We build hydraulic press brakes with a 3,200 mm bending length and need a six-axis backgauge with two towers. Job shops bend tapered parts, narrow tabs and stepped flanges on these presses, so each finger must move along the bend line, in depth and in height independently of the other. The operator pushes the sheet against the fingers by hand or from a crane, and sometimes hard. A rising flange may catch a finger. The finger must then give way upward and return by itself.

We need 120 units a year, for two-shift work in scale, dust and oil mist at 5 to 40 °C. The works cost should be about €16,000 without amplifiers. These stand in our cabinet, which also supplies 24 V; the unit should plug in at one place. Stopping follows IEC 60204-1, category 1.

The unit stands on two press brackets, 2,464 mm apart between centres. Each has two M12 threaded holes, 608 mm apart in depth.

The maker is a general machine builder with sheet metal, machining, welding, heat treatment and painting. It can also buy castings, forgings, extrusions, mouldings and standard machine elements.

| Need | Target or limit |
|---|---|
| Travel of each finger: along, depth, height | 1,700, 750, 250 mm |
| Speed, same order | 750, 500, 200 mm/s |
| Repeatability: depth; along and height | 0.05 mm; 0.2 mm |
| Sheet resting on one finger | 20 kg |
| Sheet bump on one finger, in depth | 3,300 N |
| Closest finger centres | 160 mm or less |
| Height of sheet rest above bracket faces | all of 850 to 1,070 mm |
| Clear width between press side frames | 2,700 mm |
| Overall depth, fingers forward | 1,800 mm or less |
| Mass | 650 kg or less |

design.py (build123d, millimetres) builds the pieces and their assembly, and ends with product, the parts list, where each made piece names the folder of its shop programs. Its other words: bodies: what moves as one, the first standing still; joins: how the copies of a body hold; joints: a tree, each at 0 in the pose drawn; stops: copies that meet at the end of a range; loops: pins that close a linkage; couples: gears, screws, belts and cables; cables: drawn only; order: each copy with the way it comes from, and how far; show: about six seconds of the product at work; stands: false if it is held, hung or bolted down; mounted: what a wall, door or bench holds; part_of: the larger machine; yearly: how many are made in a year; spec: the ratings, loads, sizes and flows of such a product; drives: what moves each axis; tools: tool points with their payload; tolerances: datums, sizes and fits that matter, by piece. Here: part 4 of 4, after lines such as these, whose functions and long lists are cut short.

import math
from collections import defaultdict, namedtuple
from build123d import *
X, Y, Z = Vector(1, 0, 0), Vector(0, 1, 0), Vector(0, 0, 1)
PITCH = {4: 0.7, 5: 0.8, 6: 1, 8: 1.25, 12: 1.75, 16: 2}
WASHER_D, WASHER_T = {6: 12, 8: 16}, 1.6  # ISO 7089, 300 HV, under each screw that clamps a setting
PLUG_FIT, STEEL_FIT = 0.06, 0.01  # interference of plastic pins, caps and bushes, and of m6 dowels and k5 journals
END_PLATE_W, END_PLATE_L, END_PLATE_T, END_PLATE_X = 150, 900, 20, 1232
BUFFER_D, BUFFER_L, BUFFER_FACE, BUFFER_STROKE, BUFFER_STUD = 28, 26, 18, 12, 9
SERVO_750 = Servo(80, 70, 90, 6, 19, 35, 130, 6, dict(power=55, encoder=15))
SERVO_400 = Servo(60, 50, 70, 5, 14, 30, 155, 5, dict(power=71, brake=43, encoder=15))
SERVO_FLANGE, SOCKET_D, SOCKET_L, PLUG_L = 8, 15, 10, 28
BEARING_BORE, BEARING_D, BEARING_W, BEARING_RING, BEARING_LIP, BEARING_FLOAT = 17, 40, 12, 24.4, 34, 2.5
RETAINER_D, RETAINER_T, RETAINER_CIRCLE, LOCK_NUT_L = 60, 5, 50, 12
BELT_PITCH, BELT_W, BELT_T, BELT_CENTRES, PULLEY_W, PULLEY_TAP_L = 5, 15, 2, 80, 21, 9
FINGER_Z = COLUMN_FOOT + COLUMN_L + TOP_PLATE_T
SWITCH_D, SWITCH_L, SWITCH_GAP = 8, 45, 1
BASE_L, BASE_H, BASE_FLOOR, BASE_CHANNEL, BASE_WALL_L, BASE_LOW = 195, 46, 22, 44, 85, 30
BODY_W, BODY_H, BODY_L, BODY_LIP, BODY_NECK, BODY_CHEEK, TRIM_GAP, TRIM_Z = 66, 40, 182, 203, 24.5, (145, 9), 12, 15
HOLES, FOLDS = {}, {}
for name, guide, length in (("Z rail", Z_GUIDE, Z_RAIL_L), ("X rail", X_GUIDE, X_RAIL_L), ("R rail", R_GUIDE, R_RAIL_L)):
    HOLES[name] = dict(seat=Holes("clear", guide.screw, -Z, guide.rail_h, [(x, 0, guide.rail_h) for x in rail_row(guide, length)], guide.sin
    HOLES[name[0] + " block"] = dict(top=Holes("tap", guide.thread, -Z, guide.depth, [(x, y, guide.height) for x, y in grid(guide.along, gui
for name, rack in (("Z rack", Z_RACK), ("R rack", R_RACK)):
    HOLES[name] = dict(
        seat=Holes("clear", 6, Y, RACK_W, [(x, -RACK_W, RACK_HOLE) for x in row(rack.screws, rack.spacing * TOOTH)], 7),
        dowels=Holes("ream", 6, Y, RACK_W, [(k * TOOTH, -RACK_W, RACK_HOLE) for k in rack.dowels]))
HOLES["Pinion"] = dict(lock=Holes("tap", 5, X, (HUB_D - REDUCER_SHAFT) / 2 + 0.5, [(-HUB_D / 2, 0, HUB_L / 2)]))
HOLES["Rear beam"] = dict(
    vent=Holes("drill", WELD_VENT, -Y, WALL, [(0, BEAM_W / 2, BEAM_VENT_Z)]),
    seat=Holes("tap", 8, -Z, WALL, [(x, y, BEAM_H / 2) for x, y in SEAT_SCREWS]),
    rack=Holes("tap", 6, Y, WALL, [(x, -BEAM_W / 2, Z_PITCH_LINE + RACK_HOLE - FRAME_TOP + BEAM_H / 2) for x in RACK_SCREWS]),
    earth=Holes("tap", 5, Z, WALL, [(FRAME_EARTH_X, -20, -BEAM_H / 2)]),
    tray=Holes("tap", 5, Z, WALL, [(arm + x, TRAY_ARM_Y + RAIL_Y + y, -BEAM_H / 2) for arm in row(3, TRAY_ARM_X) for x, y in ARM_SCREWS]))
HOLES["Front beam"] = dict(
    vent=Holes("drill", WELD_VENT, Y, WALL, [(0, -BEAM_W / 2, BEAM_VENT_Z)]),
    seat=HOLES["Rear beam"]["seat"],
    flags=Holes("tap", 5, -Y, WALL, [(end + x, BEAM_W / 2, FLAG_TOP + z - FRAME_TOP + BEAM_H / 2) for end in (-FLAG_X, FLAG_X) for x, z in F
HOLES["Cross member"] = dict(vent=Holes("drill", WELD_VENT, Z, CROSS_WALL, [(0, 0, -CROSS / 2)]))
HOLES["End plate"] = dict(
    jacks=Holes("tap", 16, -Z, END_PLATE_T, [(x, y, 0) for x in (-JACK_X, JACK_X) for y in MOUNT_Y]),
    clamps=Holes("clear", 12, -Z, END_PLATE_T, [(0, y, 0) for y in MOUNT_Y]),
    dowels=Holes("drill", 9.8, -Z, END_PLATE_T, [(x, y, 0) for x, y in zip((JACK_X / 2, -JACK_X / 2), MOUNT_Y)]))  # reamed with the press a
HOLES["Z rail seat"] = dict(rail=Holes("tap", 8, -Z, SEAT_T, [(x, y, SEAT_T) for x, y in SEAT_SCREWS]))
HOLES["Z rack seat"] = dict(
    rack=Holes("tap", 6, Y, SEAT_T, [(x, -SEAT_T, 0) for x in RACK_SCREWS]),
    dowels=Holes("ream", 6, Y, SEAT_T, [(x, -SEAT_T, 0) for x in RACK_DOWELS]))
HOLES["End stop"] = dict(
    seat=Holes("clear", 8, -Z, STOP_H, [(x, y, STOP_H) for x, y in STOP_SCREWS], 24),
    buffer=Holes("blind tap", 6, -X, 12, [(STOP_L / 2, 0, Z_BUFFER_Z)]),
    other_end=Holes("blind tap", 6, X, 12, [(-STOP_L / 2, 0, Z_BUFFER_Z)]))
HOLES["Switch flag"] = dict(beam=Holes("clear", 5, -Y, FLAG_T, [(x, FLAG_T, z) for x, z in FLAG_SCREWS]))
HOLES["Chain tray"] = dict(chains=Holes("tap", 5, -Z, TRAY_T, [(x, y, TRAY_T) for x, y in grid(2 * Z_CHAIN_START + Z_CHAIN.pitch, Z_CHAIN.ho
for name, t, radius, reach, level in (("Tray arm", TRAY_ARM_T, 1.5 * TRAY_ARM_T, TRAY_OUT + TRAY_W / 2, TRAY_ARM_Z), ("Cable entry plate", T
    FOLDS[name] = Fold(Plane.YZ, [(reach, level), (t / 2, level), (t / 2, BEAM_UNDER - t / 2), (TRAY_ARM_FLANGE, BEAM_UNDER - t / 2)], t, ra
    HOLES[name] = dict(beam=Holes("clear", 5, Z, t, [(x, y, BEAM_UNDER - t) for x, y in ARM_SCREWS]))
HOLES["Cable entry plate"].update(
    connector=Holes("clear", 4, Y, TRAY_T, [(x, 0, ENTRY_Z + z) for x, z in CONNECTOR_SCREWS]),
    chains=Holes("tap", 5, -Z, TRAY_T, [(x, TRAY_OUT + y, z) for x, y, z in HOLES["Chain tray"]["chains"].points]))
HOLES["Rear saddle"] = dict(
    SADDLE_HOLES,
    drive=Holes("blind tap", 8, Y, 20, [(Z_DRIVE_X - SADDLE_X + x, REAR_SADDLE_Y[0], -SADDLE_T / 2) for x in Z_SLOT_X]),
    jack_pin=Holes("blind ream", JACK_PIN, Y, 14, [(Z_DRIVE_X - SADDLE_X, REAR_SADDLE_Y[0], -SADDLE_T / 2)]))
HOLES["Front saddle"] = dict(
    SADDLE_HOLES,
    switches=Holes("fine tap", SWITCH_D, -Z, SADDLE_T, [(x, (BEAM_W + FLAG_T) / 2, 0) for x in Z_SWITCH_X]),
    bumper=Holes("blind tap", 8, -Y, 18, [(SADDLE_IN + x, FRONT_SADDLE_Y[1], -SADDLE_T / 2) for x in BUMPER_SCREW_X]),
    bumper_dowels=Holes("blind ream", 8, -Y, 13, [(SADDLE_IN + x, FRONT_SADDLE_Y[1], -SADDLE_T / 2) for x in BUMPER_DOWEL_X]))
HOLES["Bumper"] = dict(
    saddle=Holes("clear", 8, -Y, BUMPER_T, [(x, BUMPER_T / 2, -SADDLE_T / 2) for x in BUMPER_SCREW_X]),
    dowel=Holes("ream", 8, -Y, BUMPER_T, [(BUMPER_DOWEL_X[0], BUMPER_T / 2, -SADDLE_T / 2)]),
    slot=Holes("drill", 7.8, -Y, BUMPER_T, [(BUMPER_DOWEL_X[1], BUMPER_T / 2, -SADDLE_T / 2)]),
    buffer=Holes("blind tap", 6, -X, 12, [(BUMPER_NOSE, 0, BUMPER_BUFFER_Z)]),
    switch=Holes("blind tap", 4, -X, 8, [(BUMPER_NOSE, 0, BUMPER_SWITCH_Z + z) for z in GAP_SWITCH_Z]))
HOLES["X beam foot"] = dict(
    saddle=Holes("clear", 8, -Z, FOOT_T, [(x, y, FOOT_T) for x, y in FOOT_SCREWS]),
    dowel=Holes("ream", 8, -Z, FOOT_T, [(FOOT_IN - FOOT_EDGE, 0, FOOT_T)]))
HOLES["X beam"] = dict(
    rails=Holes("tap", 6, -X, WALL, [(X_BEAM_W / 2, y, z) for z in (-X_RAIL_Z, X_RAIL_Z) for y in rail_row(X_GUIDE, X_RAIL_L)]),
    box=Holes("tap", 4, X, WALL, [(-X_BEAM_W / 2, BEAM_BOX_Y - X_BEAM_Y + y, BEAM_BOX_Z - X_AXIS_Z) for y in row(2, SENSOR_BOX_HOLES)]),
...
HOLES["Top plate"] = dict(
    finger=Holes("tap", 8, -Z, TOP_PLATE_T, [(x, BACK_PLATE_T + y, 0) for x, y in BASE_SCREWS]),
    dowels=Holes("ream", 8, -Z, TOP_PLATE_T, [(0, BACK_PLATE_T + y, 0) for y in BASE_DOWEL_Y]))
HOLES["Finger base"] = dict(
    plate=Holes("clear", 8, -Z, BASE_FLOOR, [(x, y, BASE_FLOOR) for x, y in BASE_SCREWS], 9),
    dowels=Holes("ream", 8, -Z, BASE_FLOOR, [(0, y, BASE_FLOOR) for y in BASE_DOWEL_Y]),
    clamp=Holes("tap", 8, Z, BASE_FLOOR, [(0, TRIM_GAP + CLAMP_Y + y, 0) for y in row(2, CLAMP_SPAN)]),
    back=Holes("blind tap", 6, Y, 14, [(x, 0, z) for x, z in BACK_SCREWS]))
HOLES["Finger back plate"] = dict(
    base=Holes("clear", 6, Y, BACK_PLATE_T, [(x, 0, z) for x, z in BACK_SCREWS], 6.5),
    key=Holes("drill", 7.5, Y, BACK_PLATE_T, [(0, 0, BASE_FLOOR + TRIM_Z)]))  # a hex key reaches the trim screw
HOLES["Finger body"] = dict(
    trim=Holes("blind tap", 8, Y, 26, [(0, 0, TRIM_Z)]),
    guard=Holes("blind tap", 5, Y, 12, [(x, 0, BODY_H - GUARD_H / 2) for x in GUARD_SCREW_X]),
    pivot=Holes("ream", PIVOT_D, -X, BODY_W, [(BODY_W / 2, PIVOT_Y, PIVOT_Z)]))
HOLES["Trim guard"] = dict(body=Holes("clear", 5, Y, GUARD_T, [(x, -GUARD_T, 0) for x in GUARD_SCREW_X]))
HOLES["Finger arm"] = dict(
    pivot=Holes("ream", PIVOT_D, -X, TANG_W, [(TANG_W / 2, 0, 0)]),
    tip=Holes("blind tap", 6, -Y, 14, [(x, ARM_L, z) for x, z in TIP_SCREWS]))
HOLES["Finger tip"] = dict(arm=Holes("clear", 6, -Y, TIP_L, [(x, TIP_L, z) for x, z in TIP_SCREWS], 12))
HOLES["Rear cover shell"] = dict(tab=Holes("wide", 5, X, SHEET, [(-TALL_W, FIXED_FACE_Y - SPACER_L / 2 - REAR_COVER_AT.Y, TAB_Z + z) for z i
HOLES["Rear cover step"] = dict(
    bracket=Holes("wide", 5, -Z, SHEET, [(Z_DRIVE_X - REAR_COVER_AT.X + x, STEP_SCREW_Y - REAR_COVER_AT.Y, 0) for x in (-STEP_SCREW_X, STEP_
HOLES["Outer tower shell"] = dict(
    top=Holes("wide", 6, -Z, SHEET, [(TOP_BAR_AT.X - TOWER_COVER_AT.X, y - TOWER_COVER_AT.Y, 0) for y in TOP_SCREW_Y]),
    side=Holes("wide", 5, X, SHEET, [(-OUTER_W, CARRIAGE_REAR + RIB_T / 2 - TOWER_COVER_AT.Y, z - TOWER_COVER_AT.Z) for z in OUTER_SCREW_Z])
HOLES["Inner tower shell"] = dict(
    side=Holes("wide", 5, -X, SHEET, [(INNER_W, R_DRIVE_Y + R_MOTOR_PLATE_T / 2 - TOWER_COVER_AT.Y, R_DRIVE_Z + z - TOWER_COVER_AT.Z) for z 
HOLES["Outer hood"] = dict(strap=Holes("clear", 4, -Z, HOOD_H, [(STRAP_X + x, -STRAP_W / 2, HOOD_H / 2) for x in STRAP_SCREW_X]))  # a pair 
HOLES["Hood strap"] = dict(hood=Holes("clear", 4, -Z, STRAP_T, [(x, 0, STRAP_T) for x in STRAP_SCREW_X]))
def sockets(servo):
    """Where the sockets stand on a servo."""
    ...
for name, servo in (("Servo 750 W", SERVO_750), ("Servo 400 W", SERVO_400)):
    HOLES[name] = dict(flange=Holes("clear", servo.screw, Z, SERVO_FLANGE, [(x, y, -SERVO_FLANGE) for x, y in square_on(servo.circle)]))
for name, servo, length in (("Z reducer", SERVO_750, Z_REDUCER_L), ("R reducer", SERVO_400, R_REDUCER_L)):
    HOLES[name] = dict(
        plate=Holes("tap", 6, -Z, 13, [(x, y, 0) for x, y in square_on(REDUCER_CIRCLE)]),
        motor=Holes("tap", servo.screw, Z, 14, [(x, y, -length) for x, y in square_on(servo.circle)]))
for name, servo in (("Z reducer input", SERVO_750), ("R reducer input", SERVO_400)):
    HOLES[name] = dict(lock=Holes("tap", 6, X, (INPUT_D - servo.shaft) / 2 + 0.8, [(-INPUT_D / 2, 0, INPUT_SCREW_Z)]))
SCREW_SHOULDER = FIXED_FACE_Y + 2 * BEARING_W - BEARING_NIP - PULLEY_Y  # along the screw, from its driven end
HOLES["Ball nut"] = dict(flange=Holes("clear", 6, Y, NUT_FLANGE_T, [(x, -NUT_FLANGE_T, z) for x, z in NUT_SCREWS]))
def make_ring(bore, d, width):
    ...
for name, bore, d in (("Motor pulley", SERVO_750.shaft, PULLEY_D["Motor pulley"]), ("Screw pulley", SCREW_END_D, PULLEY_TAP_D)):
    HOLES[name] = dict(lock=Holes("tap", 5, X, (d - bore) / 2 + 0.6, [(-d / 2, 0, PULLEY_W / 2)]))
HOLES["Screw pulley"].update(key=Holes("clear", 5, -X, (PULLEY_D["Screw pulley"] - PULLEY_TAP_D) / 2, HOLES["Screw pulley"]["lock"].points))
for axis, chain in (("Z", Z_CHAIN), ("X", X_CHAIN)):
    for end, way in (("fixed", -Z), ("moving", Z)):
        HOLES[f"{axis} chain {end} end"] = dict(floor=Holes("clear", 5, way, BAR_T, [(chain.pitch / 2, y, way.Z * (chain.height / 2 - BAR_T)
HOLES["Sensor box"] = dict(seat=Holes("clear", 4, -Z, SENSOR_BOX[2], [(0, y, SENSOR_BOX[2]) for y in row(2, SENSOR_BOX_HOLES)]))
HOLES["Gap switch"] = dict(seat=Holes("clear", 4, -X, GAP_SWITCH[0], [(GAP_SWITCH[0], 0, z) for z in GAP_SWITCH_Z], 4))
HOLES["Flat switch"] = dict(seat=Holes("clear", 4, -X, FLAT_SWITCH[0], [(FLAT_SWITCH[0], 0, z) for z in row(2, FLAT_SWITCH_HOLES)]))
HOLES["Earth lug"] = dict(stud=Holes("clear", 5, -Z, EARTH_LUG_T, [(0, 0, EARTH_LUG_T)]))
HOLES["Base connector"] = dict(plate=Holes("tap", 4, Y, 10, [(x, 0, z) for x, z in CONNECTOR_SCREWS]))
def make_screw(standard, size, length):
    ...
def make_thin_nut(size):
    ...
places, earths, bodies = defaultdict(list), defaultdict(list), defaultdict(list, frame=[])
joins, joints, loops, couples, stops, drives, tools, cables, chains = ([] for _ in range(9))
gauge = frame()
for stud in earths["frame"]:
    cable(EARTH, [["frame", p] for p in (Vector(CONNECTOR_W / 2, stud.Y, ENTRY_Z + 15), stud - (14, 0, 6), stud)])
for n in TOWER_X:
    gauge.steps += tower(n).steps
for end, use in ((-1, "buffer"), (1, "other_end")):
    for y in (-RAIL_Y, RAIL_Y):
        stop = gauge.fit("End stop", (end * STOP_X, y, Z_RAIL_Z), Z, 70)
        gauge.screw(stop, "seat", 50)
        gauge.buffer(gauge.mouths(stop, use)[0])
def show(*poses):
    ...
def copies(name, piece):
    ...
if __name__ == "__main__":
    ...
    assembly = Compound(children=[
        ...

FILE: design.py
        *copies("Cap screw M5x10", make_screw("ISO4762", 5, 10)),  # Cap screw M5x10
        *copies("Cap screw M5x16", make_screw("ISO4762", 5, 16)),  # Cap screw M5x16
        *copies("Cap screw M5x20", make_screw("ISO4762", 5, 20)),  # Cap screw M5x20
        *copies("Cap screw M6x16", make_screw("ISO4762", 6, 16)),  # Cap screw M6x16
        *copies("Cap screw M6x20", make_screw("ISO4762", 6, 20)),  # Cap screw M6x20
        *copies("Cap screw M6x25", make_screw("ISO4762", 6, 25)),  # Cap screw M6x25
        *copies("Cap screw M6x30", make_screw("ISO4762", 6, 30)),  # Cap screw M6x30
        *copies("Cap screw M6x90", make_screw("ISO4762", 6, 90)),  # Cap screw M6x90
        *copies("Cap screw M8x20", make_screw("ISO4762", 8, 20)),  # Cap screw M8x20
        *copies("Cap screw M8x25", make_screw("ISO4762", 8, 25)),  # Cap screw M8x25
        *copies("Cap screw M8x35", make_screw("ISO4762", 8, 35)),  # Cap screw M8x35
        *copies("Cap screw M8x45", make_screw("ISO4762", 8, 45)),  # Cap screw M8x45
        *copies("Cap screw M8x50", make_screw("ISO4762", 8, 50)),  # Cap screw M8x50
        *copies("Cap screw M16x45", make_screw("ISO4762", 16, 45)),  # Cap screw M16x45
        *copies("Cap screw M16x80", make_screw("ISO4762", 16, 80)),  # Cap screw M16x80
        *copies("Washer M6", make_ring(6.4, WASHER_D[6], WASHER_T)),  # Washer M6
        *copies("Washer M8", make_ring(8.4, WASHER_D[8], WASHER_T)),  # Washer M8
        *copies("Strap nut", make_thin_nut(4)),  # Strap nut
        *copies("Set screw M5x6", make_screw("ISO4026", 5, 6)),  # Set screw M5x6
        *copies("Set screw M6x10", make_screw("ISO4026", 6, 10)),  # Set screw M6x10
        *copies("Set screw M6x16", make_screw("ISO4026", 6, 16)),  # Set screw M6x16
        *copies("Set screw M6x20", make_screw("ISO4026", 6, 20)),  # Set screw M6x20
        *copies("Dowel 6x28", make_ring(0, 6 + STEEL_FIT, 28)),  # Dowel 6x28
        *copies("Dowel 8x24", make_ring(0, 8 + STEEL_FIT, 24)),  # Dowel 8x24
    ])

STEEL, SHEET_STEEL = "mild steel S235", "steel DC01"
WHITE, GREY, BLACK_PAINT, BLACK_PLASTIC = "#eef0f5 paint", "#b4bac4 paint", "#1e1f22 paint", "#232428 plastic"
BRIGHT, BLACK, ZINC, YELLOW_ZINC = "steel", "blackened steel", "zinc steel", "#b39a45 zinc steel"


def thread(male, d, pitch, start, end):
    return {"male": male, "d": d, "pitch": pitch, "from": start, "to": end}

def tapped_holes(name):
    return [thread(False, h.size, PITCH[h.size], p, Vector(p) + h.along * h.depth) for h in HOLES.get(name, {}).values() if h.kind == "tap" for p in h.points]


def socket_threads(servo):
    return [thread(True, SOCKET_D, 1, p, Vector(p) + X * SOCKET_L) for p in sockets(servo)]


def made(name, material, finish, **more):
    return name, {"folder": name.lower().replace(" ", "_"), "material": material, "finish": finish, **more}


def bought(name, what, finish, grams=None, threads=(), **more):
    threads = [*threads, *tapped_holes(name)]
    return name, {"bought": what, "finish": finish, **({"grams": grams} if grams else {}), **({"threads": threads} if threads else {}), **more}


product = {
    "name": "Six-axis twin-tower press brake backgauge",
    "yearly": 120,
    "pieces": dict([
        made("Rear beam", STEEL, WHITE),
        made("Cross member", STEEL, WHITE),
        made("Front beam", STEEL, WHITE),
        made("Stiffener", STEEL, WHITE),
        made("End plate", STEEL, WHITE, threads=tapped_holes("End plate")),
        made("Z rail seat", STEEL, WHITE),
        made("Z rail shoulder", STEEL, WHITE),
        made("Beam cap", STEEL, WHITE),
        made("Z rack seat", STEEL, BRIGHT),
        made("Chain tray", STEEL, WHITE),
        made("Tray arm", STEEL, WHITE),
        made("Cable entry plate", STEEL, GREY),
        made("Switch flag", STEEL, ZINC),
        made("Rear saddle left", STEEL, BLACK),
        made("Front saddle left", STEEL, BLACK),
        made("Bumper", STEEL, WHITE),
        made("X beam left", STEEL, WHITE),
        made("X rail seat", STEEL, BRIGHT),
        made("X rail shoulder", STEEL, BRIGHT),
        made("X beam cap", STEEL, WHITE),
        made("X beam foot", STEEL, WHITE),
        made("Nut housing", STEEL, BLACK),
        made("Fixed bearing plate", STEEL, BLACK),
        made("Floating bearing plate", STEEL, BLACK),
        made("Bearing retainer", "steel C45", BLACK),
        made("X motor plate", STEEL, BLACK),
        made("Motor spacer", STEEL, BLACK),
        made("Z drive plate", STEEL, BLACK),
        made("Z chain bracket", STEEL, ZINC),
        made("Rear cover shell left", SHEET_STEEL, WHITE),
        made("Rear cover step left", SHEET_STEEL, WHITE),
        made("Rear cover wing", SHEET_STEEL, WHITE),
        made("Guide plate", STEEL, BLACK_PAINT),
        made("Rear rib", STEEL, BLACK_PAINT),
        made("Front rib", STEEL, BLACK_PAINT),
        made("Top bar", STEEL, BLACK_PAINT),
        made("Carriage plate", STEEL, BLACK_PAINT),
        made("R stop block", STEEL, BLACK),
        made("Column left", STEEL, WHITE),
        made("R rail seat", STEEL, WHITE),
        made("R rail shoulder", STEEL, WHITE),
        made("R rack seat left", STEEL, BRIGHT),
        made("Stop lug", STEEL, WHITE),
        made("Top plate", STEEL, WHITE),
        made("Finger base", "steel C45", BLACK),
        made("Finger back plate", "steel C45", BLACK),
        made("Finger body", "steel C45", BLACK),
        made("Trim guard", "steel C45", BLACK),
        made("Finger arm", "steel C45", BLACK),
        made("Finger pin", "alloy steel 42CrMo4", BLACK),
        made("Finger tip", "alloy steel 42CrMo4", BLACK),
        made("R motor plate left", STEEL, BLACK),
        made("R jack block", STEEL, BLACK),
        made("Chain arm block", STEEL, WHITE),
        made("Chain arm left", STEEL, WHITE),
        made("Outer tower back", SHEET_STEEL, WHITE),
        made("Outer tower shell left", SHEET_STEEL, WHITE),
        made("Outer hood", SHEET_STEEL, WHITE),
        made("Outer hood end", SHEET_STEEL, WHITE),
        made("Hood strap", SHEET_STEEL, WHITE),
        made("Inner tower back", SHEET_STEEL, WHITE),
        made("Inner tower shell left", SHEET_STEEL, WHITE),
        made("Inner hood", SHEET_STEEL, WHITE),
        made("Inner hood end", SHEET_STEEL, WHITE),
        made("Rear saddle right", STEEL, BLACK),
        made("Front saddle right", STEEL, BLACK),
        made("X beam right", STEEL, WHITE),
        made("Rear cover shell right", SHEET_STEEL, WHITE),
        made("Rear cover step right", SHEET_STEEL, WHITE),
        made("Column right", STEEL, WHITE),
        made("R rack seat right", STEEL, BRIGHT),
        made("R motor plate right", STEEL, BLACK),
        made("Chain arm right", STEEL, WHITE),
        made("Outer tower shell right", SHEET_STEEL, WHITE),
        made("Inner tower shell right", SHEET_STEEL, WHITE),
        made("Gap switch plate", STEEL, WHITE),
        made("End stop", STEEL, BLACK),
        bought("Earth lug", "earth ring lug M5, 4 mm2, serrated", "nickel", 3, material="copper"),
        bought("Grommet", "snap-in cable entry frame for a 16B cut-out", "#b4bac4 plastic", 11, material="PA6"),
        bought("Cable sleeve", "cable sleeve 50 x 1, 110 long", BLACK_PLASTIC, 22, material="PVC"),
        bought("Base connector", "heavy-duty modular connector 500 V 16 A, housing 16B: one double module of 20 power contacts, two modules of 36 signal contacts, and earth", "aluminium", 420),
        bought("Z rail", "profile rail guide size 30, preloaded", BRIGHT, 11200),
        bought("Rail cap", "rail hole cap C8", "#2c5a48 plastic", 0.6, material="acetal (POM)"),
        bought("Z rack", "rack module 2, 24 x 24 x 2513, hardened and ground", BRIGHT, 10100),
        bought("Jack nut", "ISO4035 M16", YELLOW_ZINC),
        bought("Mounting washer", "ISO7089 M12", YELLOW_ZINC),
        bought("Mounting screw", "ISO4762 M12x55", YELLOW_ZINC, hosted=True),
        bought("Z block", "profile rail guide size 30, preloaded", BLACK, 880),
        bought("Switch nut", "ISO4035 M8x1", ZINC),
        bought("Inductive switch", "inductive sensor M8 x 1, 2 mm range, 24 V PNP", "nickel", 12, [thread(True, SWITCH_D, 1, Z * 0, Z * SWITCH_L)]),
        bought("Buffer", "elastomer profile buffer 28 x 26 with M6 stud, stroke 12, 30 J (46 J in an emergency)", "black rubber", 16, [thread(True, 6, 1, Z * 0, Z * -BUFFER_STUD)]),
        bought("R buffer", "polyurethane buffer 20 x 20 with M6 stud", "black rubber", 12, [thread(True, 6, 1, Z * 0, Z * -BUFFER_STUD)]),
        bought("X rail", "profile rail guide size 25, preloaded", BRIGHT, 3260),
        bought("X block", "profile rail guide size 25, preloaded", BLACK, 510),
        bought("Ball screw", "ball screw 25 x 20 with preloaded nut", BRIGHT, 3970, [thread(True, BEARING_BORE, 1, Z * PULLEY_W, Z * (SCREW_SHOULDER - 2 * BEARING_W + 2))]),
        bought("Ball nut", "ball screw 25 x 20 with preloaded nut", BRIGHT, 500),
        bought("Thrust bearing inner ring", "angular contact bearing 7203 B 2RS, matched DB, light preload", BRIGHT, 20),
        bought("Thrust bearing outer ring", "angular contact bearing 7203 B 2RS, matched DB, light preload", BRIGHT, 45),
        bought("Floating bearing inner ring", "BEARING 6203", BRIGHT),
        bought("Floating bearing outer ring", "BEARING 6203", BRIGHT),
        bought("Circlip", "circlip DIN 471 17 x 1", BLACK, 1, material="spring steel", flexible=True),
        bought("Lock nut", "bearing lock nut M17 x 1", BLACK, 22, [thread(False, BEARING_BORE, 1, Z * 0, Z * LOCK_NUT_L)]),
        bought("Screw pulley", "steel toothed pulley HTD 48-5M-15 without flanges, bore 12", BLACK, 665),
        bought("Cable bush", "cable bush 13 x 16 x 45", BLACK_PLASTIC, 4, material="PA6"),
        bought("Wall bush", "cable bush 13 x 16 x 6", BLACK_PLASTIC, 1, material="PA6"),
        bought("Sensor box", "sensor junction box, trunk and 5 x M8, 24 V", BLACK_PLASTIC, 50),
        bought("Servo 750 W", "AC servo motor 230 V 750 W, 2.39 N m, 3000 rpm, with encoder", BLACK_PAINT, 1950, socket_threads(SERVO_750)),
        bought("Servo 750 W rotor", "AC servo motor 230 V 750 W, 2.39 N m, 3000 rpm, with encoder", BRIGHT, 850),
        bought("Motor plug", "keyed servo plug with M15 coupling ring", BLACK_PLASTIC, 10, [thread(False, SOCKET_D, 1, Z * 0, Z * SOCKET_L)]),
        bought("Motor pulley", "toothed pulley HTD 24-5M-15, bore 19", "aluminium", 42),
        bought("Toothed belt", "toothed belt HTD 345-5M-15", "black rubber", 16, material="rubber CR"),
        bought("Flat switch", "inductive sensor 60 x 25 x 10, 5 mm range, 24 V PNP", BLACK_PLASTIC, 25),
        bought("Z reducer", "planetary reducer 90 frame 8:1, 3 arcmin", "aluminium", 1900),
        bought("Z reducer output", "planetary reducer 90 frame 8:1, 3 arcmin", BRIGHT, 1300),
        bought("Z reducer input", "planetary reducer 90 frame 8:1, 3 arcmin", BRIGHT, 300),
        bought("Pinion", "pinion module 2, 20 teeth, bore 22, hardened and ground", BRIGHT, 190),
        bought("Z chain fixed end", "fixed end of drag chain 32 x 79, pitch 45", BLACK_PLASTIC, 44, material="PA6-GF30"),
        bought("Z chain link", "link of drag chain 32 x 79, pitch 45", BLACK_PLASTIC, 52, material="PA6-GF30"),
        bought("Chain pin", "pivot pin of drag chain, 14 x 8", "#f5b800 plastic", 1.7, material="acetal (POM)"),
        bought("Z chain moving end", "moving end of drag chain 32 x 79, pitch 45", BLACK_PLASTIC, 44, material="PA6-GF30"),
        bought("R rail", "profile rail guide size 20, preloaded", BRIGHT, 1020),
        bought("R block", "profile rail guide size 20, preloaded", BLACK, 300),
        bought("R rack", "rack module 2, 24 x 24 x 503, hardened and ground", BRIGHT, 2000),
        bought("Pin clip", "DIN6799 8", BLACK),
        bought("R reducer", "planetary reducer 90 frame 20:1, 3 arcmin", "aluminium", 2200),
        bought("R reducer output", "planetary reducer 90 frame 20:1, 3 arcmin", BRIGHT, 1700),
        bought("R reducer input", "planetary reducer 90 frame 20:1, 3 arcmin", BRIGHT, 300),
        bought("Servo 400 W", "AC servo motor 230 V 400 W, 1.27 N m, 3000 rpm, with encoder and 24 V brake", BLACK_PAINT, 1400, socket_threads(SERVO_400)),
        bought("Servo 400 W rotor", "AC servo motor 230 V 400 W, 1.27 N m, 3000 rpm, with encoder and 24 V brake", BRIGHT, 450),
        bought("X chain fixed end", "fixed end of drag chain 40 x 48, pitch 60", BLACK_PLASTIC, 62, material="PA6-GF30"),
        bought("X chain link", "link of drag chain 40 x 48, pitch 60", BLACK_PLASTIC, 70, material="PA6-GF30"),
        bought("X chain moving end", "moving end of drag chain 40 x 48, pitch 60", BLACK_PLASTIC, 62, material="PA6-GF30"),
        bought("Gap switch", "photoelectric sensor with background suppression, 5 to 250 mm, set to 110, 24 V PNP", BLACK_PLASTIC, 20),
        bought("Button screw M4x10", "ISO7380 M4x10", ZINC),
        bought("Button screw M5x10", "ISO7380 M5x10", BLACK),
        bought("Button screw M6x10", "ISO7380 M6x10", BLACK),
        bought("Cap screw M4x12", "ISO4762 M4x12", YELLOW_ZINC),
        bought("Cap screw M4x16", "ISO4762 M4x16", YELLOW_ZINC),
        bought("Cap screw M4x25", "ISO4762 M4x25", YELLOW_ZINC),
        bought("Cap screw M5x8", "ISO4762 M5x8", YELLOW_ZINC),
        bought("Cap screw M5x10", "ISO4762 M5x10", YELLOW_ZINC),
        bought("Cap screw M5x16", "ISO4762 M5x16", YELLOW_ZINC),
        bought("Cap screw M5x20", "ISO4762 M5x20", YELLOW_ZINC),
        bought("Cap screw M6x16", "ISO4762 M6x16", YELLOW_ZINC),
        bought("Cap screw M6x20", "ISO4762 M6x20", YELLOW_ZINC),
        bought("Cap screw M6x25", "ISO4762 M6x25", YELLOW_ZINC),
        bought("Cap screw M6x30", "ISO4762 M6x30", YELLOW_ZINC),
        bought("Cap screw M6x90", "ISO4762 M6x90", YELLOW_ZINC),
        bought("Cap screw M8x20", "ISO4762 M8x20", YELLOW_ZINC),
        bought("Cap screw M8x25", "ISO4762 M8x25", YELLOW_ZINC),
        bought("Cap screw M8x35", "ISO4762 M8x35", YELLOW_ZINC),
        bought("Cap screw M8x45", "ISO4762 M8x45", YELLOW_ZINC),
        bought("Cap screw M8x50", "ISO4762 M8x50", YELLOW_ZINC),
        bought("Cap screw M16x45", "ISO4762 M16x45", YELLOW_ZINC),
        bought("Cap screw M16x80", "ISO4762 M16x80", YELLOW_ZINC),
        bought("Washer M6", "ISO7089 M6", YELLOW_ZINC),
        bought("Washer M8", "ISO7089 M8", YELLOW_ZINC),
        bought("Strap nut", "ISO4035 M4", ZINC),
        bought("Set screw M5x6", "ISO4026 M5x6", BLACK),
        bought("Set screw M6x10", "ISO4026 M6x10", BLACK),
        bought("Set screw M6x16", "ISO4026 M6x16", BLACK),
        bought("Set screw M6x20", "ISO4026 M6x20", BLACK),
        bought("Dowel 6x28", "ISO2338 6x28", BRIGHT),
        bought("Dowel 8x24", "ISO2338 8x24", BRIGHT),
    ]),
    "bodies": bodies,
    "joins": joins,
    "joints": sorted(joints, key=lambda joint: (joint["type"] != "slide", "limp" in joint)),
    "stops": stops,
    "loops": loops,
    "couples": couples,
    "drives": drives,
    "tools": tools,
    "cables": cables,
    "order": gauge.steps,
    "tolerances": {"together": [["Finger base", "Top plate"]]},
    "show": show(
        (-300, 234, 520, 520, -90, -90, 2),
        (-300, 234, 400, 400, 50, 50, 1),
        (60, -126, 450, 230, -30, -30, 1.5),
        (0, 0, 0, 0, 0, 0, 1.5)),
    "stands": False,
    "mounted": ["End plate-1", "End plate-2"],  # they stand on their jack screws on the press's brackets
    "part_of": "press brake",
    "spec": {
        "grams": 500000,
        "size": [2 * END_PLATE_X + END_PLATE_W, None, FINGER_Z + BASE_FLOOR + BODY_H],
        "loads": [{"on": tool["on"], "newtons": 3300, "way": -Y, "at": tool["at"]} for tool in tools],  # the sheet's bump
    },
}
